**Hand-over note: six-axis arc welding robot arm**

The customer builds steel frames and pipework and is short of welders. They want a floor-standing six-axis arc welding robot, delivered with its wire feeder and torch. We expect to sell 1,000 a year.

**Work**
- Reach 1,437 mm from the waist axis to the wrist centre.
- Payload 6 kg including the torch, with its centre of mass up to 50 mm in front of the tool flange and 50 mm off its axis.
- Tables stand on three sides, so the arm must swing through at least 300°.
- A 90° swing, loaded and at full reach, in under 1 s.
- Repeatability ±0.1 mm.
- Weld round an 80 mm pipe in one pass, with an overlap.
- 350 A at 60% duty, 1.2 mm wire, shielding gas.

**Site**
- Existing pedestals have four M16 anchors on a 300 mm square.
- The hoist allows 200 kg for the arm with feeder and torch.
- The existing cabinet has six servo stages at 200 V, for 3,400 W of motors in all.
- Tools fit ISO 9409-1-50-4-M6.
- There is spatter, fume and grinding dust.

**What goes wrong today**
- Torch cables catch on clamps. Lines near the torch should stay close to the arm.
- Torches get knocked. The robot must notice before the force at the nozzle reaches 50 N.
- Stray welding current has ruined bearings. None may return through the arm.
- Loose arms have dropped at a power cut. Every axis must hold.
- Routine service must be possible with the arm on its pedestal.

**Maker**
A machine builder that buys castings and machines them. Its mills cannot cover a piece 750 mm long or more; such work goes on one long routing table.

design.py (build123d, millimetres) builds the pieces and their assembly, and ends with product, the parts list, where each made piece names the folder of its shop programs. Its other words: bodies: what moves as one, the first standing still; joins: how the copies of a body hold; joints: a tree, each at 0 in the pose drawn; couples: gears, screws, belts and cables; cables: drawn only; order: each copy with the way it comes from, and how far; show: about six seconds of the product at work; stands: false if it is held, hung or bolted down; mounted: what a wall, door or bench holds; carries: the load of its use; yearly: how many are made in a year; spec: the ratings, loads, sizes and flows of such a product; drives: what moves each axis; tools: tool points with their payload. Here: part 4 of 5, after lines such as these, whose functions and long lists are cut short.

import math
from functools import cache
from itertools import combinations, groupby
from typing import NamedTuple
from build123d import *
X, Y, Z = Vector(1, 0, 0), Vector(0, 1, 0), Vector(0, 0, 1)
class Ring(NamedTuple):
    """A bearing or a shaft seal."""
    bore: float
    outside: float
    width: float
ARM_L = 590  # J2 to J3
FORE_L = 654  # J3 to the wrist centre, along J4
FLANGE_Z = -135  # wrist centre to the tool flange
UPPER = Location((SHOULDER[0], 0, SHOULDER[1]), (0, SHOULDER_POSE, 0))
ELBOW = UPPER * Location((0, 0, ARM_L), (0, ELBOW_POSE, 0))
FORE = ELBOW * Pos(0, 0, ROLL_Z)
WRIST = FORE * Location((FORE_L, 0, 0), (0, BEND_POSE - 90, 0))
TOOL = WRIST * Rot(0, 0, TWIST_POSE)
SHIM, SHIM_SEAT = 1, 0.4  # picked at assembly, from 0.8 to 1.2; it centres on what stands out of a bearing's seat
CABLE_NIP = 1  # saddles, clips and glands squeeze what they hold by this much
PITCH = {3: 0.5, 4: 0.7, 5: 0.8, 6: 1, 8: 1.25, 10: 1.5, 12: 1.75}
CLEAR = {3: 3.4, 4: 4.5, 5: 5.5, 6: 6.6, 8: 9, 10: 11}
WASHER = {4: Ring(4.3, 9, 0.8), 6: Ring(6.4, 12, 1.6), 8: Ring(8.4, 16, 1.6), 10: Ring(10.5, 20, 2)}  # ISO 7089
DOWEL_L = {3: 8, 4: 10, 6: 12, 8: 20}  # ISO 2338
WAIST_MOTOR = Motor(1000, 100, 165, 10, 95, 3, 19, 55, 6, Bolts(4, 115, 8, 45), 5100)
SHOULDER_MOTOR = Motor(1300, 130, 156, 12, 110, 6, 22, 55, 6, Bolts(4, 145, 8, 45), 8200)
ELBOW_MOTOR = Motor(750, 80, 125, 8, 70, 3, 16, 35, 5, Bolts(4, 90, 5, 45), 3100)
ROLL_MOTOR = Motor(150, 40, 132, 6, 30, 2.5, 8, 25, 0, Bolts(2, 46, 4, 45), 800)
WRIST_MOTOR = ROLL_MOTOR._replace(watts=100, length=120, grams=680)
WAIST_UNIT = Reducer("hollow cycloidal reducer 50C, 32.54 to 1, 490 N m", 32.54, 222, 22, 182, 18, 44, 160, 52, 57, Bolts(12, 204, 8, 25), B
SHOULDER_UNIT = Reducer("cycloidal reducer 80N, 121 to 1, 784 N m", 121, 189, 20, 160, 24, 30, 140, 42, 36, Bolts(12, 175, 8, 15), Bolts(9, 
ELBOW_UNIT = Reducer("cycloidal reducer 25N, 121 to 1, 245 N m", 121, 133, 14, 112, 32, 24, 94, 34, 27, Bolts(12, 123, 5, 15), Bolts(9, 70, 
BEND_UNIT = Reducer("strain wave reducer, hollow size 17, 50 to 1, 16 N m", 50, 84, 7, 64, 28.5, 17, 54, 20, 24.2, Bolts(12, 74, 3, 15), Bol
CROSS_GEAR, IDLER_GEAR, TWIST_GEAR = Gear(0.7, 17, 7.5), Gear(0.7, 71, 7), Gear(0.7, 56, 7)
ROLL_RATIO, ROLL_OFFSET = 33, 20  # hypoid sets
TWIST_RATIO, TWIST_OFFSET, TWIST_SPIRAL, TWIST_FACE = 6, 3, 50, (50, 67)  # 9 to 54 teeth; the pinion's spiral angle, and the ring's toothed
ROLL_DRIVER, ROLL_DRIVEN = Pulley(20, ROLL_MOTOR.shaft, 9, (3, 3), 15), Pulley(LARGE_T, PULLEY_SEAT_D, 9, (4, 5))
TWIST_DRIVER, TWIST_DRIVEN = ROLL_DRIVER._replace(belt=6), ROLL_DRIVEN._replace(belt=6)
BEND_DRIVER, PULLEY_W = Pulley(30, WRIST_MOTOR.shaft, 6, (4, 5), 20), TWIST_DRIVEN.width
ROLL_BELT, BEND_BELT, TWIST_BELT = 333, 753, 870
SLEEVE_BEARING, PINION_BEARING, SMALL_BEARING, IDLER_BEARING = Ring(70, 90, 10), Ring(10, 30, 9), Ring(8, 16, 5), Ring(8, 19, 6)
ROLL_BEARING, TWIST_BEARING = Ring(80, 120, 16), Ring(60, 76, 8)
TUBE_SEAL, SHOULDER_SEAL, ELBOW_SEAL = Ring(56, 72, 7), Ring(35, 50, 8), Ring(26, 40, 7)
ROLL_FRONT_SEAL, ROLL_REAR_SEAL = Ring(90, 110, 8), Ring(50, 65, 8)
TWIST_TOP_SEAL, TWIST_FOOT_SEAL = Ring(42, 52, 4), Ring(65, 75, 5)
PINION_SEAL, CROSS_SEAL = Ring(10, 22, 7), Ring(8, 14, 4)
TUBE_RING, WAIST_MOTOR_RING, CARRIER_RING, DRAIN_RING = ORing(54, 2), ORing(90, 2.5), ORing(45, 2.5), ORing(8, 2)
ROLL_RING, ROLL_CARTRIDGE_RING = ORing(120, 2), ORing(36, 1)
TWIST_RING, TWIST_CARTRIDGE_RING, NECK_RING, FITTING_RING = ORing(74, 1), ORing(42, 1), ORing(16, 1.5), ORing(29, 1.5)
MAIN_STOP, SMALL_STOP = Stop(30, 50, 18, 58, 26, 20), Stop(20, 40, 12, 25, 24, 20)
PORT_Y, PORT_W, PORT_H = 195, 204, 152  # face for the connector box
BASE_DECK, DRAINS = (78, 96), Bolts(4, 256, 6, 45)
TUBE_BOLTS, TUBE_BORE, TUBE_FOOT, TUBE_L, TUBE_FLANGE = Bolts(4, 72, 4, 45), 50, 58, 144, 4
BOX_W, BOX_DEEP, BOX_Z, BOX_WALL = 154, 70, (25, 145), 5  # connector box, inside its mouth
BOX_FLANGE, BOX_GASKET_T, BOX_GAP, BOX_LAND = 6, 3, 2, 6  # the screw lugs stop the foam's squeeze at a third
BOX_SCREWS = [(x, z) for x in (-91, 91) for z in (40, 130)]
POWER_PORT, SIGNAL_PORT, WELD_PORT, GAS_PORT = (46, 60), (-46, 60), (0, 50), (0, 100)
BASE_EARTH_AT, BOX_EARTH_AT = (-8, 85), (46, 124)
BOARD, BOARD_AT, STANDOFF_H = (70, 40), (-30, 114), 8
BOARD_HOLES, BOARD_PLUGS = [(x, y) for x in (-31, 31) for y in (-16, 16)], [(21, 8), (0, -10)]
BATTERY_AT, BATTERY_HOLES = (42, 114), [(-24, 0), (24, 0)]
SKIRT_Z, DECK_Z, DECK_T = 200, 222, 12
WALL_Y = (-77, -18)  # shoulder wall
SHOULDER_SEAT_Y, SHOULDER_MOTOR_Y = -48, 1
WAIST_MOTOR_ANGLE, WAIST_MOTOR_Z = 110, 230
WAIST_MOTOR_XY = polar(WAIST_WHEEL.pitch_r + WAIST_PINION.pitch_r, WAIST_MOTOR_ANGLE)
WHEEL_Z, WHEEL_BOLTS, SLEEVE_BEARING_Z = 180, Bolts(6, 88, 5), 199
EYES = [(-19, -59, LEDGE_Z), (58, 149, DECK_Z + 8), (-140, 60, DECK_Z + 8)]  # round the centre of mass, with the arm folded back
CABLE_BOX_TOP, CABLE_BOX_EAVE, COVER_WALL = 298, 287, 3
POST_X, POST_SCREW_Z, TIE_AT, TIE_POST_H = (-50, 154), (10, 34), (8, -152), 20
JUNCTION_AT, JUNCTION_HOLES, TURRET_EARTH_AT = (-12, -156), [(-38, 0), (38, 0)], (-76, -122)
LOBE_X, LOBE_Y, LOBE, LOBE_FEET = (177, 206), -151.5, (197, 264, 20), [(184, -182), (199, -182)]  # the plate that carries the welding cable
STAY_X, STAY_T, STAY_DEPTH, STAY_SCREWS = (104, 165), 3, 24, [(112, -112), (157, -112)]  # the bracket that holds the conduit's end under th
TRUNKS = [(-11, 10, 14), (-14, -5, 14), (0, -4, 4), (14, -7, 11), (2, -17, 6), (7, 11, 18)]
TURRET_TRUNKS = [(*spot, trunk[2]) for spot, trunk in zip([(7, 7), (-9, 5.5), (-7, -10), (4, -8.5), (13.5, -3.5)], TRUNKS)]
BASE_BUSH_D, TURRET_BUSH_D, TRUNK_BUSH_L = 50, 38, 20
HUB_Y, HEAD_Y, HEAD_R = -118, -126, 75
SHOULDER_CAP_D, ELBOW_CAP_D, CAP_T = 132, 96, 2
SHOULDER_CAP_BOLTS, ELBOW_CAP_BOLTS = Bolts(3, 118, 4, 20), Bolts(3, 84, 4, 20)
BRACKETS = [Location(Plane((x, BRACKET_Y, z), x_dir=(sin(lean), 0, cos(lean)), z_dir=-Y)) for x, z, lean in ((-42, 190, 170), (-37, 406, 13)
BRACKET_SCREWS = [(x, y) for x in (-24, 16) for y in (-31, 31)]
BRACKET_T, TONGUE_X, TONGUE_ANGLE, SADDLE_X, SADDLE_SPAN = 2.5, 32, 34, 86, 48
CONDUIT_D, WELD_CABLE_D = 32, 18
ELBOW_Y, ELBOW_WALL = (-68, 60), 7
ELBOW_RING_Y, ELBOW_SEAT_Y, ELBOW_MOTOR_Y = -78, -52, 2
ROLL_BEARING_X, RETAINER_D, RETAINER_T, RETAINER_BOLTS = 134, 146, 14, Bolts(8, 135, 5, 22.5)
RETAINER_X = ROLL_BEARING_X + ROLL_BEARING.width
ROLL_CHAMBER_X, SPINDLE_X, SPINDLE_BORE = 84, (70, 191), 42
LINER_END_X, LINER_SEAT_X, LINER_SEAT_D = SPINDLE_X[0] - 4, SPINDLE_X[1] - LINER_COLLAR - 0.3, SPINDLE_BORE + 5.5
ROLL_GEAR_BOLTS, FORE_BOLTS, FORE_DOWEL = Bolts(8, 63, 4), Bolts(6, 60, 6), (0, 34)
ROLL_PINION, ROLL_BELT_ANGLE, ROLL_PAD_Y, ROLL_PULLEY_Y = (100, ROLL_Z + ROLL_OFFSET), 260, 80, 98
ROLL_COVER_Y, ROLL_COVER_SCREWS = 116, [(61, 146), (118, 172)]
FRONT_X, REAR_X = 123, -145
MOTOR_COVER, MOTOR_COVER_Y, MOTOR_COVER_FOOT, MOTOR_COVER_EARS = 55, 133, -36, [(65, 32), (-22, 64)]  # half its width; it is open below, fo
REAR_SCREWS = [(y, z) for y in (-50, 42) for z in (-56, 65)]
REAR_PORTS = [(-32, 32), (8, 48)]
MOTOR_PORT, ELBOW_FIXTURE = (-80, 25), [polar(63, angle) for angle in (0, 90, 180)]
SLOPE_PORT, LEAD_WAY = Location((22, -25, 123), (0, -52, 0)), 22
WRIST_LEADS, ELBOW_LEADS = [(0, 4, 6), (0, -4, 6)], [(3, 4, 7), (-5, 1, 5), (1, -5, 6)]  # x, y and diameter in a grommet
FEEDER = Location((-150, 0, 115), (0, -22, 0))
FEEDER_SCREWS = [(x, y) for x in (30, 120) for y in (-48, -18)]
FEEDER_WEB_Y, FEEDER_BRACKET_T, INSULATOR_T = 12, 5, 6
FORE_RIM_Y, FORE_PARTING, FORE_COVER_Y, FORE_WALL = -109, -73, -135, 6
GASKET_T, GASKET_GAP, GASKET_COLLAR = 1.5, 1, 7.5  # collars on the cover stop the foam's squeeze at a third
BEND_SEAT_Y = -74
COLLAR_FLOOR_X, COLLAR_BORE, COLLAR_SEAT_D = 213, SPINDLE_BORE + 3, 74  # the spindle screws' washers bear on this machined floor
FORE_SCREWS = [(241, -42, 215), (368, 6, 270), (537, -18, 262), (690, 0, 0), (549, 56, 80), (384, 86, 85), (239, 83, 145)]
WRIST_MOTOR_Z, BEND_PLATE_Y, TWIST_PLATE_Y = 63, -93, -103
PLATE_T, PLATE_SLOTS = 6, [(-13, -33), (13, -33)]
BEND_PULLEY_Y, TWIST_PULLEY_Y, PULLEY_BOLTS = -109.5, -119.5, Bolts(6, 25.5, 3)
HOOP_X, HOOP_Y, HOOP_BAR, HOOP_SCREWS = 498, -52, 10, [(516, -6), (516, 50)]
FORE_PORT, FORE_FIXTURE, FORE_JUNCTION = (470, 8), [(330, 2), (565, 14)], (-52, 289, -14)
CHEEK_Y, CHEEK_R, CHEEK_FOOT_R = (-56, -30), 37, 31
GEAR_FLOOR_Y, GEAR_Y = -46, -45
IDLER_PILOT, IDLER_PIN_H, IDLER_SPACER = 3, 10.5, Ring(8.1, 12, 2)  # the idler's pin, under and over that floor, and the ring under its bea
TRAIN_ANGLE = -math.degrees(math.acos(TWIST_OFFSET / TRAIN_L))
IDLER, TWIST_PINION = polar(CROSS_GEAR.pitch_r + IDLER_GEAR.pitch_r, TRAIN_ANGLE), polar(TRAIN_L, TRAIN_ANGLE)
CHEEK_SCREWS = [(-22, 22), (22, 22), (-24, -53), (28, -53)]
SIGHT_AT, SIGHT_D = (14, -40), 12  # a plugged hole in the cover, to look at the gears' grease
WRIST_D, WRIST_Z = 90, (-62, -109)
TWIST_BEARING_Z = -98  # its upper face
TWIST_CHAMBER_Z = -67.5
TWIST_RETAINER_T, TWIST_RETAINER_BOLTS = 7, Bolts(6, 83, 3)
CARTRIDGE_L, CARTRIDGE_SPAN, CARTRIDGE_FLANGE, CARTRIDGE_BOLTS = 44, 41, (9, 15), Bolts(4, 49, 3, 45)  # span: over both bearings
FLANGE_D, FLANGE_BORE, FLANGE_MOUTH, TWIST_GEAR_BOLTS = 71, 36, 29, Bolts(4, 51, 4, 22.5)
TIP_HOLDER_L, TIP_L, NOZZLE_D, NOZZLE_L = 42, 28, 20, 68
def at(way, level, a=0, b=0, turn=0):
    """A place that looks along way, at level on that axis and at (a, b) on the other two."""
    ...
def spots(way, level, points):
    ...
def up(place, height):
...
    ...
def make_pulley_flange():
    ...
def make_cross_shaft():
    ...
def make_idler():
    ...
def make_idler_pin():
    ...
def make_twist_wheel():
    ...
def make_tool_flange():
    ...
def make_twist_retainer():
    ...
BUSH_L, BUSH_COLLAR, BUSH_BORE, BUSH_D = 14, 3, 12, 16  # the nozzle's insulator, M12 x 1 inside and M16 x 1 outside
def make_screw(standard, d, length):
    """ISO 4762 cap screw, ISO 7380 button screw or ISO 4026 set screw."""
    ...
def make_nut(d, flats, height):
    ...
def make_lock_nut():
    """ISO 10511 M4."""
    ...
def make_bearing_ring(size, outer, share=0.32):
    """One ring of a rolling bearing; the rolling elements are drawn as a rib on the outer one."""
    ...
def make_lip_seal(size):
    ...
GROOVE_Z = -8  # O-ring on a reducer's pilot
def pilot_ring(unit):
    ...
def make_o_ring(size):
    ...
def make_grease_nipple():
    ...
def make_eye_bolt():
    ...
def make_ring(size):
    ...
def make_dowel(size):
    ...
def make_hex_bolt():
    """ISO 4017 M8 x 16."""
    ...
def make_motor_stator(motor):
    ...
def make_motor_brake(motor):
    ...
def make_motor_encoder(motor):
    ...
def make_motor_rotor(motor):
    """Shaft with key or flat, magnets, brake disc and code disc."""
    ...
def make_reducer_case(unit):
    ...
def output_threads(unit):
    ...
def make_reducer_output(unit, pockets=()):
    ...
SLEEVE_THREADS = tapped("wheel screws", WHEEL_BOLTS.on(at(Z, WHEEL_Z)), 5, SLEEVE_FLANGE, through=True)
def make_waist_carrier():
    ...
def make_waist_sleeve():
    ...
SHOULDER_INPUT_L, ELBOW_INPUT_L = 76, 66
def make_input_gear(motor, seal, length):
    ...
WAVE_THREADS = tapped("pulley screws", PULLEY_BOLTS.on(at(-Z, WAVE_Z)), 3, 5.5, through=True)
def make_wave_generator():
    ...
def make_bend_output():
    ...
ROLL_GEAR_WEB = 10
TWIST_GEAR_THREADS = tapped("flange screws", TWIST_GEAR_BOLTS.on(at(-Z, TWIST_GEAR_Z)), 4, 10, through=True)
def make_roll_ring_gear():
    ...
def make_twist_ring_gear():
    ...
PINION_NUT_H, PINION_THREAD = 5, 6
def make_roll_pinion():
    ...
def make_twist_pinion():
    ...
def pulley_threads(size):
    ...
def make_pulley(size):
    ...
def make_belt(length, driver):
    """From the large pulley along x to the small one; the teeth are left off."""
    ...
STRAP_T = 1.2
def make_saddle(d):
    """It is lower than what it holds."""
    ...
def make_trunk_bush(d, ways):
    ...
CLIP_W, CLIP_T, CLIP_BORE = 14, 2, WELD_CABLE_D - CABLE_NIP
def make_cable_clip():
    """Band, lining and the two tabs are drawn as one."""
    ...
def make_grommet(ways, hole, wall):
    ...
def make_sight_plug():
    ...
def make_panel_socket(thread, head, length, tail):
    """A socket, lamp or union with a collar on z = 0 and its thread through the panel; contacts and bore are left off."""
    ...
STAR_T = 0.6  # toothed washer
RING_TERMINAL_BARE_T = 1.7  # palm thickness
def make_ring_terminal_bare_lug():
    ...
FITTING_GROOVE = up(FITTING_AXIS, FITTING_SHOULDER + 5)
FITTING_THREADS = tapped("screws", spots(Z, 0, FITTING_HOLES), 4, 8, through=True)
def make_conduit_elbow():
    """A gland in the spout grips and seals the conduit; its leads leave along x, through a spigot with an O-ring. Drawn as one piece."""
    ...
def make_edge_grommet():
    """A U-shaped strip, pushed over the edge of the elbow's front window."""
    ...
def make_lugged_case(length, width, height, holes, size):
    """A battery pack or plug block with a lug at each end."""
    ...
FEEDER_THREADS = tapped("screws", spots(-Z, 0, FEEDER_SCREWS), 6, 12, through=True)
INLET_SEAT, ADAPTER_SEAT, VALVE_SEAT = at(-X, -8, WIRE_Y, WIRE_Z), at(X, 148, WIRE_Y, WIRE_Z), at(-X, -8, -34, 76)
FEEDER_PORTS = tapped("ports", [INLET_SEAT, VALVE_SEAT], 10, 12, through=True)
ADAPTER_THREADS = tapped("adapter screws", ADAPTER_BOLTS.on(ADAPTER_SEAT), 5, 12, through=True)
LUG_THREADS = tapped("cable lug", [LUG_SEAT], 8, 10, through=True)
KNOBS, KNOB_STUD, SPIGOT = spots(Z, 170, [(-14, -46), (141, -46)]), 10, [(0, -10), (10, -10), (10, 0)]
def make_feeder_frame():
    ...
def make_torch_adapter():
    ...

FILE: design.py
def make_nozzle_insulator():
    return turned(Turned(0, [(NOZZLE_D, BUSH_COLLAR), (BUSH_D, BUSH_L)], [(BUSH_BORE, BUSH_L)], 0.3))


def make_contact_tip():
    return spun([(1.4, -8), (6, -8), (6, 0), (8, 0), (8, TIP_L - 8), (4, TIP_L), (1.4, TIP_L)])


# ================================================================ parts list
WHITE, GREY, BLACK = "#e6e6ea paint", "#565862 paint", "#17171a paint"
IRON, CAST_AL, AL, SHEET_AL, DC01, C45, GEAR_STEEL = "cast iron", "aluminium A356", "aluminium 6061-T6", "aluminium 5052-H32", "steel DC01", "steel C45", "case-hardening steel 16MnCr5"

# every body, and the frame in which its pieces are placed
BODIES = {"base": Location(), "turret": Location(), "waist sleeve": Location(), "waist rotor": Location(), "shoulder rotor": Location(), "upper arm": UPPER,
          "elbow": ELBOW, "elbow rotor": ELBOW, "roll pinion": ELBOW, "roll rotor": ELBOW, "forearm": FORE, "wave generator": FORE, "bend rotor": FORE, "twist rotor": FORE,
          "wrist": WRIST, "cross shaft": WRIST, "idler": WRIST, "twist pinion": WRIST, "tool": TOOL}
PIECES, SHAPES, COPIES = {}, {}, {}


def listed(name, shape, body, places, entry):
    """Enters copies of a piece on a body, and gives their names."""
    PIECES[name], SHAPES[name] = entry, shape
    new = [(body, BODIES[body] * place) for place in (places if isinstance(places, list) else [places])]
    COPIES[name] = COPIES.get(name, []) + new
    return every(name)[-len(new):]


def every(*names):
    return [f"{name}-{k + 1}" for name in names for k in range(len(COPIES[name]))]


def copies(name):
    shape = SHAPES[name]()
    return [place * shape for _, place in COPIES[name]]


def made(name, shape, body, places, material, finish):
    return listed(name, shape, body, places, {"folder": name.lower().replace(" ", "_"), "material": material, "finish": finish})


def bought(name, shape, body, places, what, material, finish, grams, **more):
    return listed(name, shape, body, places, {"bought": what, "material": material, "finish": finish, "grams": grams, **more})


def screws(size, length, body, places, standard="ISO4762"):
    """All go in with thread locker, which also seals those that end in grease; cap screws are class 12.9."""
    name = {"ISO4762": "Cap screw", "ISO7380": "Button screw", "ISO4026": "Set screw"}[standard]
    return listed(f"{name} M{size}x{length}", lambda: make_screw(standard, size, length), body, places, {"bought": f"{standard} M{size}x{length}", "finish": "zinc steel" if size < 5 or standard == "ISO7380" else "blackened steel"})


def buttons(size, length, body, places):
    return screws(size, length, body, places, "ISO7380")


def washers(size, body, places):
    """Hardened to 300 HV."""
    return listed(f"Washer M{size}", lambda: make_ring(WASHER[size]), body, places, {"bought": f"ISO7089 M{size}"})


def on_washers(size, length, body, places, travel=60):
    return [put(washers(size, body, places), travel=travel), put(screws(size, length, body, [up(place, WASHER[size].width) for place in places]), travel=travel)]


def lock_nuts(body, places):
    return put(listed("Lock nut M4", make_lock_nut, body, places, {"bought": "ISO10511 M4"}))


def female(cut):
    return [{"male": False, "d": cut.size, "pitch": PITCH[cut.size], "from": list(place.position), "to": list(up(place, -cut.depth).position)} for place in cut.places]


def thread(d, pitch, start, end, male=True):
    return [{"male": male, "d": d, "pitch": pitch, "from": [0, 0, start], "to": [0, 0, end]}]


JOINS = []


def join(how, first, second):
    """Lip seals, grommets and the bearings on bought pinions are pressed, but drawn at their nominal size."""
    JOINS.extend([copy, second[0], how] for copy in first)
    return first


def put(names, way=Z, travel=60):
    """A step of assembly: the copies come in from that side of their own frame."""
    name, _, number = names[0].rpartition("-")
    place = COPIES[name][int(number) - 1][1]
    return {"put": names, "from": list((place * Pos(way)).position - place.position), "travel": travel}


def each(names, way=Z, travel=60):
    return [put([name], way, travel) for name in names]


def group(name, first, steps, way=Z, travel=150):
    """What is built aside on its first copies, and then comes in from that side of their frame."""
    return [{"group": name, "steps": [{"put": first}, *steps]}, {**put(first, way, travel), "put": ["@" + name]}]


def servo(name, motor, body, rotor_body, seat, turn=0):
    what = f"AC servo motor {motor.watts} W 200 V, {motor.frame} mm frame, to 5000 rpm, with shaft seal, 24 V spring brake and absolute encoder"
    tapped_end = {"threads": thread(motor.key, PITCH[motor.key], motor.shaft_l, motor.shaft_l - 17, False)} if motor.key else {}
    return (bought(name + " stator", lambda: make_motor_stator(motor), body, seat, what, "steel", BLACK, round(0.56 * motor.grams))
            + bought(name + " rotor", lambda: make_motor_rotor(motor), rotor_body, seat * Rot(0, 0, turn), what, "steel", "bright steel", round(0.22 * motor.grams), **tapped_end)
            + bought(name + " brake", lambda: make_motor_brake(motor), body, seat, what, "steel", BLACK, round(0.17 * motor.grams))
            + bought(name + " encoder", lambda: make_motor_encoder(motor), body, seat, what, "aluminium", BLACK, round(0.05 * motor.grams)))


def motor_screws(motor, length, body, seat):
    return screws(motor.bolts.size, length, body, [over(place) for place in motor.bolts.on(up(seat, -motor.flange))])


def o_ring(size, body, place, rubber="NBR"):
    return bought(f"O-ring {size.bore:g}", lambda: make_o_ring(size), body, place, f"O-ring {size.bore:g} x {size.cord:g}", "rubber " + rubber, "black rubber", round(size.bore * size.cord**2 / 320, 1))


def face_ring(size, body, face):
    """An O-ring in a recess under a face."""
    return put(o_ring(size, body, up(face, -size.gland / 2)))


def shim(bore, outside, body, place):
    return bought(f"Shim {bore}", lambda: rod(outside, 0, SHIM, bore=bore + 0.1), body, place, f"shim ring {bore} x {outside} x {SHIM}", "steel", "bright steel", round((outside**2 - bore**2) * SHIM / 165, 1))


def reducer_case(name, unit, body, seat, grams, length, finish="grey steel"):
    """The case, its O-ring and its screws."""
    return (bought(name + " reducer case", lambda: make_reducer_case(unit), body, seat, unit.name, "alloy steel", finish, grams),
            o_ring(pilot_ring(unit), body, up(seat, GROOVE_Z)),
            screws(unit.case_bolts.size, length, body, unit.case_bolts.on(up(seat, unit.flange))))


def gearing(name, shape, body, place, what, grams, threads=()):
    return bought(name, shape, body, place, what, "hardened alloy steel", "bright steel", grams, **({"threads": threads} if threads else {}))


def bearing(name, size, what, grams, inner_body, inner_place, outer_body, outer_place, share=0.32):
    """The inner ring, then the outer."""
    return (bought(name + " inner ring", lambda: make_bearing_ring(size, False, share), inner_body, inner_place, what, "bearing steel", "bright steel", 0.4 * grams),
            bought(name + " outer ring", lambda: make_bearing_ring(size, True, share), outer_body, outer_place, what, "bearing steel", "bright steel", 0.6 * grams))


def lip_seal(name, size, body, place, housing):
    what = "rotary shaft seal {} x {} x {}".format(*size)
    return join("press", bought(name, lambda: make_lip_seal(size), body, place, what, "rubber NBR", "black rubber", round((size.outside**2 - size.bore**2) * size.width / 1000, 1)), housing)


def nipple(body, place):
    return put(bought("Grease nipple", make_grease_nipple, body, place, "grease nipple DIN 71412 A M6", "steel", "zinc steel", 3, threads=thread(6, 1, 0, -5.5)), travel=20)


def grease_plug(body, place, size=6):
    """Taken out while the nipple is fed, so that the old grease leaves here."""
    return put(screws(size, size, body, place, "ISO4026"), travel=20)


def dowel(size, body, place, owner, name=None):
    """Half of it is pressed into its owner."""
    return put(join("press", listed(name or f"Dowel {size}", lambda: make_dowel(size), body, up(place, -DOWEL_L[size] / 2), {"bought": f"ISO2338 {size}x{DOWEL_L[size]}"}), owner), travel=20)


def output_dowel(unit, body, seat, output):
    return dowel(unit.dowel.size, body, unit.dowel.on(up(seat, unit.out_z))[0], output)


def blanking_plugs(body, places, housing):
    return put(join("press", bought("Blanking plug", lambda: rod(CLEAR[5], -5.5, -0.5), body, places, "push-in rubber plug 5.5", "rubber NBR", "#d4d4d8 rubber", 0.2), housing), travel=15)


def buffer(name, body, place, housing, stop=MAIN_STOP, colour="black"):
    """A hard stop, just beyond each end of the controller's range. The pin slides in on medium retaining compound, so that it strains no casting and can be drawn."""
    piece, shape = ("Stop pin", make_stop_pin) if stop == MAIN_STOP else ("Elbow stop pin", make_elbow_stop_pin)
    pin, ring = join("glue", made(piece, shape, body, place, "alloy steel 42CrMo4", "zinc steel"), housing), Ring(stop.neck - 0.5, stop.buffer, stop.buffer_l - 1)
    sleeve = bought(name + " buffer", lambda: make_ring(ring), body, up(place, stop.height - stop.buffer_l), "urethane sleeve {} x {} x {}, 95 Shore A".format(*ring), "urethane rubber", colour + " plastic", 7)
    return [put(pin, travel=stop.socket + 5), put(join("press", sleeve, pin), travel=35)]


def earth_tag(body, place):
    """A ring terminal on a toothed washer, which bites through the paint; its teeth are left off."""
    washer = bought("Toothed washer", lambda: rod(10, 0, STAR_T, bore=5.3), body, place, "toothed lock washer DIN 6797 A 5.3", "steel", "zinc steel", 0.2)
    tag = bought("Earth terminal", make_ring_terminal_bare_lug, body, up(place, STAR_T), "bare ring terminal 4 mm2, M5", "copper, tinned", "tin", 1.5)
    return each(washer + tag, travel=15)


def earth_screw(body, place):
    return [*earth_tag(body, place), put(screws(5, 12, body, up(place, STAR_T + RING_TERMINAL_BARE_T)), travel=20)]


def grommet(name, ways, hole, wall, body, place, housing):
    what = f"split rubber grommet {hole} x {wall}, for " + " + ".join(str(way[2]) for way in ways)
    return put(join("press", bought(name, lambda: make_grommet(ways, hole, wall), body, place, what, "rubber NBR", "black rubber", 8), housing), travel=wall + 15)


JUNCTION = (62, 30, 44)


def plug_block(body, seat):
    block = bought("Plug block", lambda: make_lugged_case(*JUNCTION, JUNCTION_HOLES, 4), body, seat, "keyed connector block for the harness, 250 V 30 A", "PBT", "#d8d4c4 plastic", 120)
    return [put(block), put(screws(4, 10, body, on(up(seat, 3), JUNCTION_HOLES)))]


NUT_FLATS = {16: 20, 22: 27, 32: 36, 40: 46}


def panel_socket(name, what, finish, sizes, wall, body, place, way_out=()):
    """A socket, and the nut that holds it behind the wall; way_out: the nut's moves, if it has no straight way."""
    d, tail, pitch = sizes[0], sizes[3], 1.5
    socket = bought(name, lambda: make_panel_socket(*sizes), body, place, what, "brass and PBT", finish, d * d // 10, threads=thread(d, pitch, 0, -tail))
    nut = bought(f"Panel nut M{d}", lambda: make_nut(d, NUT_FLATS[d], 5), body, up(place, -wall - 5), f"panel nut M{d} x {pitch}", "brass", "nickel", d // 3, threads=thread(d, pitch, 0, 5, False))
    return [put(socket, travel=30), {"put": nut, "path": [put(nut, move)["from"] for move in way_out]} if way_out else put(nut, -Z, tail - wall + 1)]


def pulley(size, body, place):
    """A pulley, and the steps that fix it: one set screw on the shaft's flat, and one square to it."""
    what, threads = f"timing pulley HTD 3M, {size.teeth} teeth, {size.belt} mm belt, bore {size.bore}", pulley_threads(size)
    wheel = bought(f"Pulley {size.teeth}x{size.belt}", lambda: make_pulley(size), body, place, what, "aluminium", "aluminium", size.teeth // 2, threads=female(threads))
    tops = [place * radial(threads.places[0].position.Z, angle, size.bore / 2 - under + size.screw[1]) for angle, under in ((0, 0.5), (90, 0.01))]
    return wheel, [put(wheel), *each(screws(*size.screw, body, tops, "ISO4026"), travel=20)]


def belt(name, length, driver, body, large_place, small_place):
    place = Location(Plane(large_place.position, x_dir=small_place.position - large_place.position, z_dir=large_place.z_axis.direction))
    return bought(name, lambda: make_belt(length, driver), body, place, f"timing belt HTD 3M, {driver.belt} wide, endless, {length} long", "rubber", "black rubber", length // 70, flexible=True)


def lay_on(belt_copy):
    return {"put": belt_copy, "in_place": "wound"}  # an endless belt: laid over the flanges of both pulleys before the motor's plate is screwed down


def belt_motor(name, motor, joint, driver, body, plate, pulley_z, turn=0):
    """A small motor with its pulley on a slotted plate, which sets the belt's tension. Gives motor, pulley and steps."""
    seat = plate * Rot(0, 0, turn)
    carrier = made("Motor plate", make_motor_plate, body, plate, SHEET_AL, "aluminium")
    unit = servo(name, motor, body, joint + " rotor", seat)
    wheel, fixing = pulley(driver, joint + " rotor", up(seat, pulley_z))
    steps = group(joint + " motor", carrier, [put(unit, -Z), put(motor_screws(motor, 12, body, seat), travel=140), *fixing], travel=170)
    return unit, wheel, [*steps, *on_washers(4, 16, body, on(up(plate, PLATE_T), PLATE_SLOTS))]


def cartridge(body, shaft_body, place, pinion, head_side, between=(), sealed=False):
    """A hypoid pinion in two angular contact bearings, back to back, which a nut preloads; a shim sets its depth. Gives the sleeve and the steps.
    The pinion is pressed into the first bearing while a tube through the sleeve backs that one's inner ring; the second follows, with the pinion's head on the anvil."""
    sleeve = made("Pinion cartridge", make_pinion_cartridge, body, place, AL, "#dcdce0 anodised aluminium")
    seal = [put(lip_seal("Pinion seal", PINION_SEAL, body, up(place, PINION_SEAL_Z - PINION_SEAL.width), sleeve), -Z, 60)] if sealed else []
    bearings = []
    for z, way in ((0, -Z), (CARTRIDGE_SPAN - PINION_BEARING.width, Z)):
        inner, outer = bearing("Bearing 7200", PINION_BEARING, "angular contact ball bearing 7200 B 2RS, 10 x 30 x 9", 32, shaft_body, up(place, z), body, up(place, z), 0.4)
        bearings.append(put(join("press", inner, pinion) + join("press", outer, sleeve), way, 40))
    first, second = bearings[::-1] if head_side.Z > 0 else bearings
    nut_z, shim_z = (-PINION_NUT_H, CARTRIDGE_SPAN) if head_side.Z > 0 else (CARTRIDGE_SPAN, -SHIM)
    nut = bought("Pinion nut", lambda: make_nut(10, 16, PINION_NUT_H), shaft_body, up(place, nut_z), "thin all-metal self-locking nut M10 x 1", "steel", "zinc steel", 6, threads=thread(10, 1, 0, PINION_NUT_H, False))
    return sleeve, [first, put(shim(PINION_BEARING.bore, 16, shaft_body, up(place, shim_z)), head_side), *between, put(pinion, head_side, 90), *seal, second, put(nut, -head_side, 25)]


# ---------------------------------------------------------------- J1: base and waist
base = made("Base", make_base, "base", Location(), IRON, GREY)
turret = made("Turret", make_turret, "turret", Location(), IRON, GREY)
waist_case, waist_ring, waist_case_screws = reducer_case("Waist", WAIST_UNIT, "turret", WAIST_SEAT, 5600, 35)
waist_carrier = gearing("Waist reducer carrier", make_waist_carrier, "base", WAIST_SEAT, WAIST_UNIT.name, 8200, female(output_threads(WAIST_UNIT)))
MESH = Rot(0, 0, WAIST_MOTOR_ANGLE)
waist_sleeve = gearing("Waist reducer sleeve", make_waist_sleeve, "waist sleeve", MESH, WAIST_UNIT.name, 900, female(SLEEVE_THREADS))
waist_wheel = made("Waist wheel", make_waist_wheel, "waist sleeve", up(MESH, WHEEL_Z), GEAR_STEEL, "steel")
sleeve_inner, sleeve_outer = bearing("Sleeve bearing", SLEEVE_BEARING, "ball bearing 6814, 70 x 90 x 10", 135, "waist sleeve", at(Z, SLEEVE_BEARING_Z), "turret", at(Z, SLEEVE_BEARING_Z))
waist_motor = servo("Waist motor", WAIST_MOTOR, "turret", "waist rotor", WAIST_MOTOR_SEAT, -WAIST_MOTOR_ANGLE)
PINION_SEAT = Pos(*WAIST_MOTOR_XY, WHEEL_Z - 2) * MESH
waist_pinion = made("Waist pinion", make_waist_pinion, "waist rotor", PINION_SEAT, GEAR_STEEL, "steel")
# base and turret are joined in a turn-over stand; two guide studs in the carrier's threads lead it to its pilot and dowel
WAIST_STEPS = [
    {"put": base},
    *buffer("Waist", "base", WAIST_BUFFER, base),
    put(washers(8, "base", BOND_SEAT)),
    put(listed("Bonding bolt", make_hex_bolt, "base", up(BOND_SEAT, WASHER[8].width), {"bought": "ISO4017 M8x16", "finish": "zinc steel"})),
    face_ring(DRAIN_RING, "base", WAIST_DRAIN),
    *group("turret", turret, [
        put(lip_seal("Tube seal", TUBE_SEAL, "turret", at(-Z, SLEEVE_BEARING_Z + SLEEVE_BEARING.width + 1 + TUBE_SEAL.width), turret), travel=90),
        *group("waist reducer", waist_case + waist_carrier + waist_sleeve, [
            put(waist_ring, -Z), output_dowel(WAIST_UNIT, "base", WAIST_SEAT, waist_carrier), put(waist_wheel), put(screws(5, 16, "waist sleeve", WHEEL_BOLTS.on(up(MESH, WHEEL_Z + WHEEL_WEB)))),
            put(join("press", sleeve_inner, waist_sleeve) + join("press", sleeve_outer, turret))]),
        put(waist_case_screws)]),
    put(screws(10, 40, "base", WAIST_UNIT.out_bolts.on(at(-Z, BASE_DECK[0])))),
    *group("cable tube", cable_tube := made("Cable tube", make_cable_tube, "base", at(Z, BASE_DECK[0]), C45, "blackened steel"), [
        put(o_ring(TUBE_RING, "base", at(Z, BASE_DECK[0] + TUBE_RING_Z)), travel=130),
        put(join("press", made("Tube liner", make_tube_liner, "base", at(-Z, BASE_DECK[0] + TUBE_L), "acetal (POM)", "white plastic"), cable_tube), -Z, 160)], -Z, 230),
    put(screws(4, 12, "base", TUBE_BOLTS.on(at(-Z, BASE_DECK[0] - TUBE_FLANGE)))),
    nipple("turret", WAIST_GREASE), grease_plug("base", up(WAIST_OUTLET, -0.5), 10),
    face_ring(WAIST_MOTOR_RING, "turret", over(up(WAIST_MOTOR_SEAT, WAIST_MOTOR.pilot_l))),
    *each(bought("Lifting eye", make_eye_bolt, "turret", [Pos(eye) for eye in EYES], "eye bolt DIN580 M10", "steel", "zinc steel", 110, threads=thread(10, 1.5, 0, -17))),
    *group("waist motor", waist_motor, [put(waist_pinion, -Z), put(screws(4, 5, "waist rotor", PINION_SEAT * radial(PINION_SCREW_Z, 0, 17), "ISO4026"), travel=15)], -Z),
    put(motor_screws(WAIST_MOTOR, 20, "turret", WAIST_MOTOR_SEAT), travel=180),
]

# ---------------------------------------------------------------- J2: shoulder and upper arm
upper_arm = made("Upper arm", make_upper_arm, "upper arm", Location(), CAST_AL, WHITE)
shoulder_case, shoulder_ring, shoulder_case_screws = reducer_case("Shoulder", SHOULDER_UNIT, "turret", SHOULDER_SEAT, 3200, 35)
shoulder_carrier = gearing("Shoulder reducer carrier", lambda: make_reducer_output(SHOULDER_UNIT), "upper arm", at(-Y, SHOULDER_SEAT_Y), SHOULDER_UNIT.name, 6100, female(output_threads(SHOULDER_UNIT)))
shoulder_input = gearing("Shoulder input gear", lambda: make_input_gear(SHOULDER_MOTOR, SHOULDER_SEAL, SHOULDER_INPUT_L), "shoulder rotor", SHOULDER_MOTOR_SEAT, SHOULDER_UNIT.name, 280)
shoulder_motor = servo("Shoulder motor", SHOULDER_MOTOR, "turret", "shoulder rotor", SHOULDER_MOTOR_SEAT)
SHOULDER_STEPS = [
    *group("shoulder reducer", shoulder_case + shoulder_carrier, [put(shoulder_ring, -Z), output_dowel(SHOULDER_UNIT, "upper arm", at(-Y, SHOULDER_SEAT_Y), shoulder_carrier)]),
    put(shoulder_case_screws),
    put(lip_seal("Shoulder seal", SHOULDER_SEAL, "turret", up(SHOULDER_MOTOR_SEAT, SHOULDER_MOTOR.pilot_l + 1), turret), -Z),
    nipple("turret", SHOULDER_GREASE),
    *group("shoulder motor", shoulder_motor, [put(shoulder_input), put(screws(6, 35, "shoulder rotor", up(SHOULDER_MOTOR_SEAT, SHOULDER_INPUT_L)))], -Z),
    put(motor_screws(SHOULDER_MOTOR, 25, "turret", SHOULDER_MOTOR_SEAT), travel=200),
    *group("upper arm", upper_arm, [face_ring(CARRIER_RING, "upper arm", at(Y, SHOULDER_SEAT_Y - SHOULDER_UNIT.out_z)),
                                    face_ring(CARRIER_RING, "upper arm", at(Y, ELBOW_SEAT_Y - ELBOW_UNIT.out_z, 0, ARM_L)), *buffer("Shoulder", "upper arm", ARM_BUFFER, upper_arm)], -Y),
    *on_washers(10, 35, "upper arm", SHOULDER_UNIT.out_bolts.on(at(-Y, HUB_Y + CAP_T + hub_sink(SHOULDER_UNIT)))),  # 38 kN each: 175 MPa on the casting, 2770 N m by friction
    grease_plug("upper arm", at(-Y, HUB_Y + CAP_T + 1.5)),
    put(made("Shoulder cap", make_shoulder_cap, "upper arm", at(-Y, HUB_Y + CAP_T), SHEET_AL, WHITE)),
    put(buttons(4, 10, "upper arm", SHOULDER_CAP_BOLTS.on(at(-Y, HUB_Y)))),
]

# ---------------------------------------------------------------- J3 and J4: elbow
elbow = made("Elbow housing", make_elbow_housing, "elbow", Location(), CAST_AL, WHITE)
elbow_case, elbow_ring, elbow_case_screws = reducer_case("Elbow", ELBOW_UNIT, "elbow", ELBOW_SEAT, 1500, 25)
elbow_carrier = gearing("Elbow reducer carrier", lambda: make_reducer_output(ELBOW_UNIT), "upper arm", at(-Y, ELBOW_SEAT_Y, 0, ARM_L), ELBOW_UNIT.name, 2300, female(output_threads(ELBOW_UNIT)))
elbow_input = gearing("Elbow input gear", lambda: make_input_gear(ELBOW_MOTOR, ELBOW_SEAL, ELBOW_INPUT_L), "elbow rotor", ELBOW_MOTOR_SEAT, ELBOW_UNIT.name, 130)
elbow_motor = servo("Elbow motor", ELBOW_MOTOR, "elbow", "elbow rotor", ELBOW_MOTOR_SEAT)
# the hypoid sets are lapped pairs from a gear maker, not closed reducers, and their teeth are left off
ROLL_SET = f"hypoid reducer set, pinion and ring gear 92, {ROLL_RATIO} to 1, 70 N m"
spindle = made("Roll spindle", make_roll_spindle, "forearm", FORE_AXIS, C45, "blackened steel")
roll_inner, roll_outer = bearing("Roll bearing", ROLL_BEARING, "crossed roller bearing 80 x 120 x 16, 42.1 kN", 700, "forearm", up(FORE_AXIS, ROLL_BEARING_X), "elbow", up(ROLL_AXIS, ROLL_BEARING_X), 0.42)
roll_gear = gearing("Roll ring gear", make_roll_ring_gear, "forearm", FORE_AXIS, ROLL_SET, 640)
roll_pinion = gearing("Roll pinion", make_roll_pinion, "roll pinion", ROLL_CARTRIDGE, ROLL_SET, 60, thread(10, 1, -PINION_THREAD, 0))
roll_pulley, roll_pulley_steps = pulley(ROLL_DRIVEN, "roll pinion", at(Y, ROLL_PULLEY_Y, *ROLL_PINION))
roll_motor, roll_motor_pulley, roll_motor_steps = belt_motor("Roll motor", ROLL_MOTOR, "roll", ROLL_DRIVER, "elbow", ROLL_PLATE, ROLL_PULLEY_Y - ROLL_PAD_Y)
roll_belt = belt("Roll belt", ROLL_BELT, ROLL_DRIVER, "elbow", at(Y, ROLL_PULLEY_Y, *ROLL_PINION), at(Y, ROLL_PULLEY_Y, *ROLL_MOTOR_XZ))
LAMP = (22, 29, 12, 42)

ELBOW_STEPS = [
    *group("elbow", elbow, [
        *group("elbow reducer", elbow_case + elbow_carrier, [put(elbow_ring, -Z), output_dowel(ELBOW_UNIT, "upper arm", at(-Y, ELBOW_SEAT_Y, 0, ARM_L), elbow_carrier)]),
        put(elbow_case_screws),
        put(lip_seal("Elbow seal", ELBOW_SEAL, "elbow", up(ELBOW_MOTOR_SEAT, ELBOW_MOTOR.pilot_l + 1), elbow), -Z, 90),
        nipple("elbow", ELBOW_GREASE), nipple("elbow", ROLL_GREASE), grease_plug("elbow", ROLL_OUTLET), blanking_plugs("elbow", spots(Y, ELBOW_Y[1], ELBOW_FIXTURE), elbow),
        *group("elbow motor", elbow_motor, [put(elbow_input), put(screws(5, 40, "elbow rotor", up(ELBOW_MOTOR_SEAT, ELBOW_INPUT_L)))], -Z),
        put(motor_screws(ELBOW_MOTOR, 16, "elbow", ELBOW_MOTOR_SEAT), travel=170),
        put(lip_seal("Roll rear seal", ROLL_REAR_SEAL, "elbow", up(ROLL_AXIS, ROLL_CHAMBER_X - ROLL_REAR_SEAL.width), elbow), travel=120),
        *group("roll spindle", spindle, [
            put(roll_inner + roll_outer, -Z, 90), put(shim(ROLL_BEARING.bore, 92, "forearm", up(FORE_AXIS, ROLL_GEAR_X)), -Z, 80), put(roll_gear, -Z, 80),
            put(screws(4, 20, "forearm", ROLL_GEAR_BOLTS.on(at(-X, ROLL_GEAR_X - ROLL_GEAR_WEB))), travel=80), dowel(6, "forearm", at(X, SPINDLE_X[1], *FORE_DOWEL), spindle, "Dowel"),
            put(join("press", made("Spindle liner", make_spindle_liner, "forearm", at(-X, LINER_SEAT_X), "acetal (POM)", "white plastic"), spindle), -Z, 150)]),
        face_ring(ROLL_RING, "elbow", up(ROLL_AXIS, RETAINER_X)),
        *group("roll retainer", roll_retainer := made("Roll retainer", make_roll_retainer, "elbow", up(ROLL_AXIS, RETAINER_X), AL, "aluminium"),
               [put(lip_seal("Roll front seal", ROLL_FRONT_SEAL, "elbow", over(up(ROLL_AXIS, RETAINER_X + RETAINER_T)), roll_retainer), -Z)]),
        put(screws(5, 25, "elbow", RETAINER_BOLTS.on(up(ROLL_AXIS, RETAINER_X + RETAINER_T)))),
        face_ring(ROLL_CARTRIDGE_RING, "elbow", over(up(ROLL_CARTRIDGE, CARTRIDGE_FLANGE[1]))),
        *group("roll cartridge", *cartridge("elbow", "roll pinion", ROLL_CARTRIDGE, roll_pinion, Z, sealed=True), -Z),
        put(screws(3, 12, "elbow", CARTRIDGE_BOLTS.on(over(up(ROLL_CARTRIDGE, CARTRIDGE_FLANGE[0]))))),
        *roll_pulley_steps, *roll_motor_steps, lay_on(roll_belt),
        put(made("Roll cover", make_roll_cover, "elbow", Location(), "PC-ABS V0", "#e6e6ea plastic"), Y),
        put(screws(4, 10, "elbow", spots(Y, ROLL_PAD_Y + COVER_WALL, ROLL_COVER_SCREWS))),
        *buffer("Elbow", "elbow", ELBOW_BUFFER, elbow, SMALL_STOP, "white"), *each(screws(6, 6, "elbow", BARREL_PLUGS, "ISO4026")),
        *panel_socket("Servo lamp", "signal lamp 22 mm, LED, yellow, 24 V 0.5 W", "#d2b414 plastic", LAMP, ELBOW_WALL - 1, "elbow", LAMP_SEAT, (-40 * Z, -70 * X))], Y),
    *on_washers(8, 45, "upper arm", ELBOW_UNIT.out_bolts.on(at(-Y, HEAD_Y + CAP_T + hub_sink(ELBOW_UNIT), 0, ARM_L))),  # 24 kN each: 175 MPa on the casting, 1130 N m by friction
    grease_plug("upper arm", at(-Y, HEAD_Y + CAP_T + 1.5, 0, ARM_L)),
    put(made("Elbow cap", make_elbow_cap, "upper arm", at(-Y, HEAD_Y + CAP_T, 0, ARM_L), SHEET_AL, WHITE)),
    put(buttons(4, 10, "upper arm", ELBOW_CAP_BOLTS.on(at(-Y, HEAD_Y, 0, ARM_L)))),
]

# ---------------------------------------------------------------- J5 and J6: forearm and wrist
forearm = made("Forearm", make_forearm, "forearm", Location(), CAST_AL, WHITE)
wrist = made("Wrist body", make_wrist_body, "wrist", Location(), CAST_AL, WHITE)
bend_case, bend_ring, bend_case_screws = reducer_case("Bend", BEND_UNIT, "forearm", BEND_SEAT, 480, 16, WHITE)
bend_output = gearing("Bend reducer output", make_bend_output, "wrist", at(Y, BEND_SEAT_Y), BEND_UNIT.name, 400, female(output_threads(BEND_UNIT)))
wave_generator = gearing("Bend wave generator", make_wave_generator, "wave generator", BEND_SEAT, BEND_UNIT.name, 120, female(WAVE_THREADS))
BEND_PULLEY_SEAT, CROSS_SEAT = at(-Y, BEND_PULLEY_Y, FORE_L), at(-Y, CROSS_Y, turn=TRAIN_ANGLE)
bend_pulley = made("Bend pulley", make_bend_pulley, "wave generator", BEND_PULLEY_SEAT, AL, "aluminium")
cross_shaft = made("Cross shaft", make_cross_shaft, "cross shaft", CROSS_SEAT, GEAR_STEEL, "steel")
idler = made("Idler", make_idler, "idler", at(Y, GEAR_Y, *IDLER, turn=-TRAIN_ANGLE), GEAR_STEEL, "steel")
idler_pin = made("Idler pin", make_idler_pin, "wrist", IDLER_SEAT, C45, "steel")


def small_bearing(shaft, shaft_body, shaft_place, housing, housing_body, housing_place):
    inner, outer = bearing("Bearing 688", SMALL_BEARING, "BEARING 688", 4, shaft_body, shaft_place, housing_body, housing_place)
    return join("press", inner, shaft) + join("press", outer, housing)


cheek_bearing = small_bearing(cross_shaft, "cross shaft", at(-Y, GEAR_FLOOR_Y - 1), wrist, "wrist", at(-Y, GEAR_FLOOR_Y - 1))
pulley_bearing = small_bearing(cross_shaft, "cross shaft", at(Y, BEND_PULLEY_Y - PULLEY_W), bend_pulley, "wave generator", at(Y, BEND_PULLEY_Y - PULLEY_W, FORE_L))
IDLER_TOP = at(-Y, GEAR_Y + IDLER_GEAR.width, *IDLER)
idler_inner, idler_outer = bearing("Bearing 698", IDLER_BEARING, "BEARING 698", 7, "wrist", IDLER_TOP, "idler", IDLER_TOP)
TWIST_SET = f"hypoid reducer set, pinion and ring gear 67, {TWIST_RATIO} to 1, 32 N m"
TWIST_SHAFT = TWIST_CARTRIDGE * Rot(0, 0, TRAIN_ANGLE + 180 / TWIST_GEAR.teeth)
flange = made("Tool flange", make_tool_flange, "tool", Location(), C45, "nickel")
twist_inner, twist_outer = bearing("Twist bearing", TWIST_BEARING, "crossed roller bearing 60 x 76 x 8, 5.7 kN", 90, "tool", at(Z, TWIST_FOOT_Z), "wrist", at(Z, TWIST_FOOT_Z), 0.42)
twist_gear = gearing("Twist ring gear", make_twist_ring_gear, "tool", Location(), TWIST_SET, 260, female(TWIST_GEAR_THREADS))
twist_pinion = gearing("Twist pinion", make_twist_pinion, "twist pinion", TWIST_SHAFT, TWIST_SET, 45, thread(10, 1, CARTRIDGE_SPAN, CARTRIDGE_SPAN + PINION_THREAD))
twist_wheel = made("Twist wheel", make_twist_wheel, "twist pinion", up(TWIST_SHAFT, -TWIST_WHEEL_Z), GEAR_STEEL, "steel")
twist_sleeve, twist_sleeve_steps = cartridge("wrist", "twist pinion", TWIST_CARTRIDGE, twist_pinion, -Z, [put(twist_wheel, -Z)])
twist_pulley, twist_pulley_steps = pulley(TWIST_DRIVEN, "cross shaft", up(CROSS_SEAT, CROSS_STEP))
bend_motor, bend_motor_pulley, bend_motor_steps = belt_motor("Wrist motor", WRIST_MOTOR, "bend", BEND_DRIVER, "forearm", BEND_PLATE, BEND_PLATE_Y - BEND_PULLEY_Y, 180)
twist_motor, twist_motor_pulley, twist_motor_steps = belt_motor("Wrist motor", WRIST_MOTOR, "twist", TWIST_DRIVER, "forearm", TWIST_PLATE, TWIST_PLATE_Y - TWIST_PULLEY_Y)
bend_belt = belt("Bend belt", BEND_BELT, BEND_DRIVER, "forearm", BEND_PULLEY_SEAT, up(BEND_PLATE, BEND_PLATE_Y - BEND_PULLEY_Y))
twist_belt = belt("Twist belt", TWIST_BELT, TWIST_DRIVER, "forearm", at(-Y, TWIST_PULLEY_Y, FORE_L), up(TWIST_PLATE, TWIST_PLATE_Y - TWIST_PULLEY_Y))
wrist_cover = made("Wrist cover", make_wrist_cover, "wrist", at(-Y, CHEEK_Y[1] + WRIST_COVER.thickness), SHEET_AL, WHITE)
RETAINER_SEAT, SIGHT_SEAT = at(-Z, WRIST_Z[1]), at(Y, CHEEK_Y[1] + WRIST_COVER.thickness, *SIGHT_AT)
WRIST_STEPS = [
    put(forearm, X),
    *on_washers(6, 35, "forearm", FORE_BOLTS.on(up(FORE_AXIS, COLLAR_FLOOR_X)), 220),  # 13 kN each: 165 MPa on the casting, 0.08 of stretch, 350 N m by friction
    *group("bend reducer", bend_case + bend_output + wave_generator, [put(bend_ring, -Z), output_dowel(BEND_UNIT, "wrist", at(Y, BEND_SEAT_Y), bend_output)]),
    put(bend_case_screws),
    *group("bend pulley", bend_pulley, [put(pulley_bearing, -Z), put(lip_seal("Cross shaft seal", CROSS_SEAL, "wave generator", over(up(BEND_PULLEY_SEAT, CROSS_SEAL_Z)), bend_pulley)),
                                        put(made("Pulley flange", make_pulley_flange, "wave generator", BEND_PULLEY_SEAT, "stainless steel 304", "stainless steel"), -Z)]),
    put(screws(3, 10, "wave generator", PULLEY_BOLTS.on(up(BEND_PULLEY_SEAT, PULLEY_W - 3.2)))),
    *group("wrist", wrist, [
        put(lip_seal("Twist top seal", TWIST_TOP_SEAL, "wrist", at(-Z, TWIST_CHAMBER_Z + TWIST_TOP_SEAL.width), wrist)),
        *group("flange", flange, [
            *group("twist retainer", twist_retainer := made("Twist retainer", make_twist_retainer, "wrist", RETAINER_SEAT, AL, "#dcdce0 anodised aluminium"),
                   [put(lip_seal("Twist foot seal", TWIST_FOOT_SEAL, "wrist", over(up(RETAINER_SEAT, TWIST_RETAINER_T)), twist_retainer), -Z),
                    put(o_ring(TWIST_RING, "wrist", up(RETAINER_SEAT, TWIST_RING_Z)), -Z)], -Z),
            put(twist_inner + twist_outer),
            put(shim(TWIST_BEARING.bore, 67, "tool", at(Z, TWIST_BEARING_Z))), put(twist_gear), put(screws(4, 40, "tool", TWIST_GEAR_BOLTS.on(at(-Z, FLANGE_Z + 4.5))))], -Z),
        put(screws(3, 16, "wrist", TWIST_RETAINER_BOLTS.on(up(RETAINER_SEAT, TWIST_RETAINER_T)))),
        put(cheek_bearing, -Z, 110),
        face_ring(TWIST_CARTRIDGE_RING, "wrist", up(TWIST_CARTRIDGE, CARTRIDGE_FLANGE[0])),
        *group("twist cartridge", twist_sleeve, twist_sleeve_steps),
        put(screws(3, 12, "wrist", CARTRIDGE_BOLTS.on(up(TWIST_CARTRIDGE, CARTRIDGE_FLANGE[1])))),
        put(join("glue", made("Cartridge cap", make_cartridge_cap, "wrist", TWIST_CARTRIDGE, AL, "#dcdce0 anodised aluminium"), twist_sleeve)),  # retaining compound
        put(buttons(6, 6, "wrist", up(TWIST_CARTRIDGE, CAP_END))),
        nipple("wrist", TWIST_GREASE[0]), grease_plug("wrist", TWIST_GREASE[1]), *each(buttons(6, 6, "wrist", CHEEK_PLUGS))], Y),
    put(screws(3, 10, "wrist", BEND_UNIT.out_bolts.on(at(Y, GEAR_FLOOR_Y - 3.2)))),
    put(bought("Idler spacer", lambda: make_ring(IDLER_SPACER), "wrist", IDLER_SEAT, "ground spacer ring 8 x 12 x 2", "steel", "bright steel", 1), travel=25),
    *group("idler", idler, [put(idler_inner + join("press", idler_outer, idler), -Z), put(idler_pin)]),
    put(screws(4, 20, "wrist", up(IDLER_SEAT, IDLER_PIN_H))),
    put(cross_shaft, -Z, 120),
    {"put": wrist_cover, "path": [[0, 4, 0], [0, 0, 110]]},  # on a bead of liquid gasket, which is not drawn
    put(buttons(3, 8, "wrist", spots(Y, CHEEK_Y[1] + WRIST_COVER.thickness, CHEEK_SCREWS))),
    put(join("press", bought("Sight plug", make_sight_plug, "wrist", SIGHT_SEAT, "push-in sealing plug 12", "rubber NBR", "#d4d4d8 rubber", 1), wrist_cover), travel=12),
    blanking_plugs("forearm", [at(Y, place.position.Y, *hole) for place, hole in zip(FORE_PLUGS, FORE_FIXTURE)], forearm),
    put(buttons(4, 5, "forearm", TIP_PAD_SCREWS)),
    *plug_block("forearm", FORE_JUNCTION_SEAT),
    *bend_motor_steps, lay_on(bend_belt),
    *twist_pulley_steps, *twist_motor_steps, lay_on(twist_belt),
    put(made("Forearm gasket", make_forearm_gasket, "forearm", at(-Y, FORE_RIM_Y), "foam", "black rubber")),
    put(made("Forearm cover", make_forearm_cover, "forearm", Location(), "PC-ABS V0", "#e6e6ea plastic"), -Y),
    put(screws(4, 10, "forearm", spots(-Y, FORE_RIM_Y - GASKET_GAP - COVER_WALL, FORE_SCREWS))),
    put(made("Cable hoop", make_cable_hoop, "forearm", Location(), CAST_AL, "#e9e6d6 paint"), Y),
    put(screws(4, 16, "forearm", spots(Y, HOOP_Y + 7, HOOP_SCREWS)), travel=120),
]

# ---------------------------------------------------------------- harness, boxes and covers
BOX_EARTH = at(-Y, BOX_Y - BOX_WALL, *BOX_EARTH_AT, -90)
CLAMPS = [bracket * flap(CONDUIT_BRACKET, 0) * Pos(SADDLE_X, 0) for bracket in BRACKETS]
BATTERY = (38, 54, 18)


def nut_m5(body, place):
    return put(listed("Nut M5", lambda: make_nut(5, 8, 4.7), body, place, {"bought": "ISO4032 M5"}), travel=15)


def saddle(d, body, place):
    return put(bought(f"Saddle {d}", lambda: make_saddle(d), body, place, f"two-hole saddle clamp {d} mm", "steel", "zinc steel", d // 2))


def conduit_clamp(name, bracket, clamp):
    bolts = saddle_holes(CONDUIT_D)
    steps = [saddle(CONDUIT_D, "upper arm", over(clamp)), saddle(WELD_CABLE_D, "upper arm", up(clamp, BRACKET_T)),
             put(screws(4, 12, "upper arm", on(up(clamp, BRACKET_T + STRAP_T), bolts))), lock_nuts("upper arm", on(up(over(clamp), STRAP_T), bolts))]
    return [*group(name, made("Conduit bracket", make_conduit_bracket, "upper arm", bracket, DC01, WHITE), steps),
            put(buttons(5, 12, "upper arm", on(up(bracket, BRACKET_T), BRACKET_SCREWS)))]


def bush_seat(clamp, d):
    """In a saddle; z runs along the trunks, away from the connector box."""
    return clamp * Location(Plane((0, 0, (d - CABLE_NIP) / 2), x_dir=-Y, z_dir=-X))


def trunk_clamp(d, ways, body, clamp):
    what = f"split rubber cable bush {d}, for " + " + ".join(str(way[2]) for way in ways)
    bush = bought(f"Trunk bush {d}", lambda: make_trunk_bush(d, ways), body, bush_seat(clamp, d), what, "rubber NBR", "black rubber", d // 2)
    strap = saddle(d, body, clamp)
    return [put(join("clamp", bush, strap["put"]), Y), strap, put(screws(4, 8, body, on(up(clamp, STRAP_T), saddle_holes(d))))]


HARNESS_STEPS = [
    put(bought("Board spacer", lambda: rod(6, 0, STANDOFF_H, bore=3.2), "base", on(BOARD_SEAT, BOARD_HOLES), "spacer sleeve 3.2 x 6 x 8", "PA6", "white plastic", 0.2)),
    put(made("Battery board", make_battery_board, "base", up(BOARD_SEAT, STANDOFF_H), "FR4", "green")),
    put(screws(3, 16, "base", on(up(BOARD_SEAT, STANDOFF_H + BOARD_T), BOARD_HOLES))),
    put(bought("Encoder battery", lambda: make_lugged_case(*BATTERY, BATTERY_HOLES, 3), "base", BATTERY_SEAT, "primary lithium battery pack 3.6 V 5.2 Ah, with PTC protection, in a screw-down holder", "ABS", "black plastic", 55)),
    put(screws(3, 8, "base", on(up(BATTERY_SEAT, 3), BATTERY_HOLES))),
    *earth_screw("base", BASE_EARTH),
    *group("connector box", made("Connector box", make_connector_box, "base", Location(), CAST_AL, GREY), [
        put(made("Box gasket", make_box_gasket, "base", at(-Y, PORT_Y + BOX_GAP), "foam", "black rubber")),
        *panel_socket("Power socket", "keyed circular connector, 26 poles, motor power, brakes and earth, 250 V 30 A", "nickel", (40, 50, 26, 16), BOX_WALL, "base", box_port(POWER_PORT)),
        *panel_socket("Signal socket", "keyed circular connector, 37 poles, encoders and signals, 60 V 5 A", "nickel", (32, 40, 22, 16), BOX_WALL, "base", box_port(SIGNAL_PORT)),
        *panel_socket("Welding socket", "insulated welding cable socket 350 A", "black plastic", (22, 32, 20, 16), BOX_WALL, "base", box_port(WELD_PORT)),
        *panel_socket("Gas union", "bulkhead union for 6 mm gas hose", "brass", (16, 20, 16, 16), BOX_WALL, "base", box_port(GAS_PORT)),
        put(screws(5, 16, "base", box_port(BOX_EARTH_AT))), *earth_tag("base", BOX_EARTH),
        nut_m5("base", up(BOX_EARTH, STAR_T + RING_TERMINAL_BARE_T))], Y),
    put(screws(5, 16, "base", spots(Y, PORT_Y + BOX_GAP + BOX_FLANGE, BOX_SCREWS)), travel=100),
    *trunk_clamp(BASE_BUSH_D, TRUNKS, "base", BASE_CLAMP),
    *trunk_clamp(TURRET_BUSH_D, TURRET_TRUNKS, "turret", TURRET_CLAMP),
    *plug_block("turret", JUNCTION_SEAT),
    *group("conduit stay", made("Conduit stay", make_conduit_stay, "turret", at(-Y, STAY_Y), DC01, "zinc steel"), [
        saddle(CONDUIT_D, "turret", STAY_CLAMP), put(buttons(4, 12, "turret", on(up(over(STAY_CLAMP), STAY_T), saddle_holes(CONDUIT_D)))),
        lock_nuts("turret", on(up(STAY_CLAMP, STRAP_T), saddle_holes(CONDUIT_D)))], Y, 80),
    put(buttons(5, 12, "turret", spots(Z, DECK_Z + STAY_T, STAY_SCREWS))),
    *earth_screw("turret", TURRET_EARTH),
    grommet("Motor lead grommet", MOTOR_LEADS, MOTOR_WAY_D, WALL_Y[1] - WALL_Y[0], "turret", MOTOR_WAY, turret),
]
CONDUIT_STEPS = [
    group("turret cover", turret_cover := made("Turret cover", make_turret_cover, "turret", Location(), "PC-ABS V0", "#565862 plastic"), [
        grommet("Conduit grommet", [(0, 0, CONDUIT_D)], CONDUIT_D + 8, COVER_WALL, "turret", CONDUIT_PORT, turret_cover),
        grommet("Welding cable grommet", [(0, 0, WELD_CABLE_D)], WELD_CABLE_D + 6, COVER_WALL, "turret", WELD_CABLE_PORT, turret_cover),
        put(buttons(5, 12, "turret", at(-Z, CABLE_BOX_TOP - COVER_WALL, *TIE_AT))),
        put(bought("Tie post", lambda: make_nut(5, 8, TIE_POST_H), "turret", at(Z, CABLE_BOX_TOP, *TIE_AT), "hexagon spacer M5 x 20", "steel", "zinc steel", 6, threads=thread(5, PITCH[5], 0, TIE_POST_H, False)))])[0],
    {"put": ["@turret cover"], "path": [[0, 0, 10], [0, -52, 0], [0, 0, 53], [0, -150, 0]]},  # under the standing arm
    put(buttons(4, 10, "turret", COVER_SCREWS)),
    put(made("Clip plate", make_clip_plate, "turret", at(-Y, LOBE_Y), DC01, GREY)), put(buttons(5, 12, "turret", spots(Z, DECK_Z + STAY_T, LOBE_FEET))),
    put(bought("Cable clip", make_cable_clip, "turret", LOBE_SCREW, "rubber-lined P-clip DIN 3016, 17 mm, M5", "steel", "black rubber", 12), X),
    put(buttons(5, 12, "turret", up(LOBE_SCREW, CLIP_T))), nut_m5("turret", up(over(LOBE_SCREW), STAY_T)),
    grommet("Elbow grommet", ELBOW_LEADS, LEAD_WAY, ELBOW_WALL, "elbow", ELBOW_LEAD_WAY, elbow),
    put(made("Motor cover", make_motor_cover, "elbow", Location(), "PC-ABS V0", "#565862 plastic"), Y, 90),
    put(buttons(4, 10, "elbow", spots(Y, ELBOW_Y[1] + COVER_WALL, MOTOR_COVER_EARS)), travel=90),
    grommet("Slope grommet", WRIST_LEADS, LEAD_WAY, ELBOW_WALL + 1, "elbow", SLOPE_PORT, elbow),
    grommet("Forearm grommet", WRIST_LEADS, LEAD_WAY, FORE_WALL, "forearm", FORE_LEAD_WAY, forearm),
    *conduit_clamp("lower clamp", BRACKETS[0], CLAMPS[0]),
    *conduit_clamp("upper clamp", BRACKETS[1], CLAMPS[1]),
    put(join("press", bought("Edge grommet", make_edge_grommet, "elbow", Location(), "grommet strip for a 6 mm edge, cut to length", "rubber NBR", "black rubber", 4, flexible=True), elbow), X, 20),
    *group("hood", made("Elbow hood", make_elbow_hood, "elbow", Location(), CAST_AL, WHITE), [
        put(made("Hood gasket", make_hood_gasket, "elbow", at(X, FRONT_X + GASKET_GAP - GASKET_T), "foam", "black rubber"), -Z),
        *group("conduit elbow", bought("Conduit elbow", make_conduit_elbow, "elbow", FITTING_SEAT, "flanged conduit elbow with gland, 32 mm, IP66, with brass inserts", "PA6", "black plastic", 60, threads=female(FITTING_THREADS)),
               [put(o_ring(FITTING_RING, "elbow", FITTING_SEAT * FITTING_GROOVE))], -X, 60),
        put(buttons(4, 12, "elbow", EAR_SEATS))], X),
    put(buttons(4, 12, "elbow", HOOD_SEATS)),

    *group("rear plate", made("Rear plate", make_rear_plate, "elbow", at(X, REAR_X - REAR_PLATE.thickness), SHEET_AL, WHITE), [
        step for port in spots(-X, REAR_X - REAR_PLATE.thickness, REAR_PORTS)
        for step in panel_socket("Feeder socket", "keyed circular connector with plug, 60 V 8 A", "black plastic", (16, 27, 32, 12), 2, "elbow", port)], -Z),
    put(buttons(4, 8, "elbow", spots(-X, REAR_X - REAR_PLATE.thickness, REAR_SCREWS))),
]


# ---------------------------------------------------------------- wire feeder and torch
def feeder_part(name, shape, material, finish, grams, threads, place=FEEDER):
    """The frame is at welding voltage. The rolls, and the gas way from the block through the valve to the outlet, lie inside the unit."""
    return bought("Feeder " + name, shape, "elbow", place, "four-roll wire feeder, 42 V 100 W, with encoder, its motor insulated from the live frame", material, finish, grams, threads=threads)


def feeder_fitting(name, shape, seat, what, material, finish, grams):
    return bought(name, shape, "elbow", FEEDER * seat, what, material, finish, grams, threads=thread(10, PITCH[10], 0, SPIGOT[0][1]))


STUDS = [stud | {"male": True} for stud in female(tapped("studs", [over(knob) for knob in KNOBS], 6, KNOB_STUD))]
feeder = feeder_part("frame", make_feeder_frame, "aluminium", "aluminium", 1200, female(FEEDER_THREADS) + female(FEEDER_PORTS) + female(ADAPTER_THREADS) + STUDS)
ADAPTER, FEEDER_BUSHES = FEEDER * ADAPTER_SEAT, [FEEDER * place for place in spots(-Z, -INSULATOR_T - FEEDER_BRACKET_T, FEEDER_SCREWS)]
adapter = bought("Torch adapter", make_torch_adapter, "elbow", ADAPTER, "flanged torch adapter with terminal block and gas nipple, 350 A", "brass", "brass", 380, threads=female(LUG_THREADS))
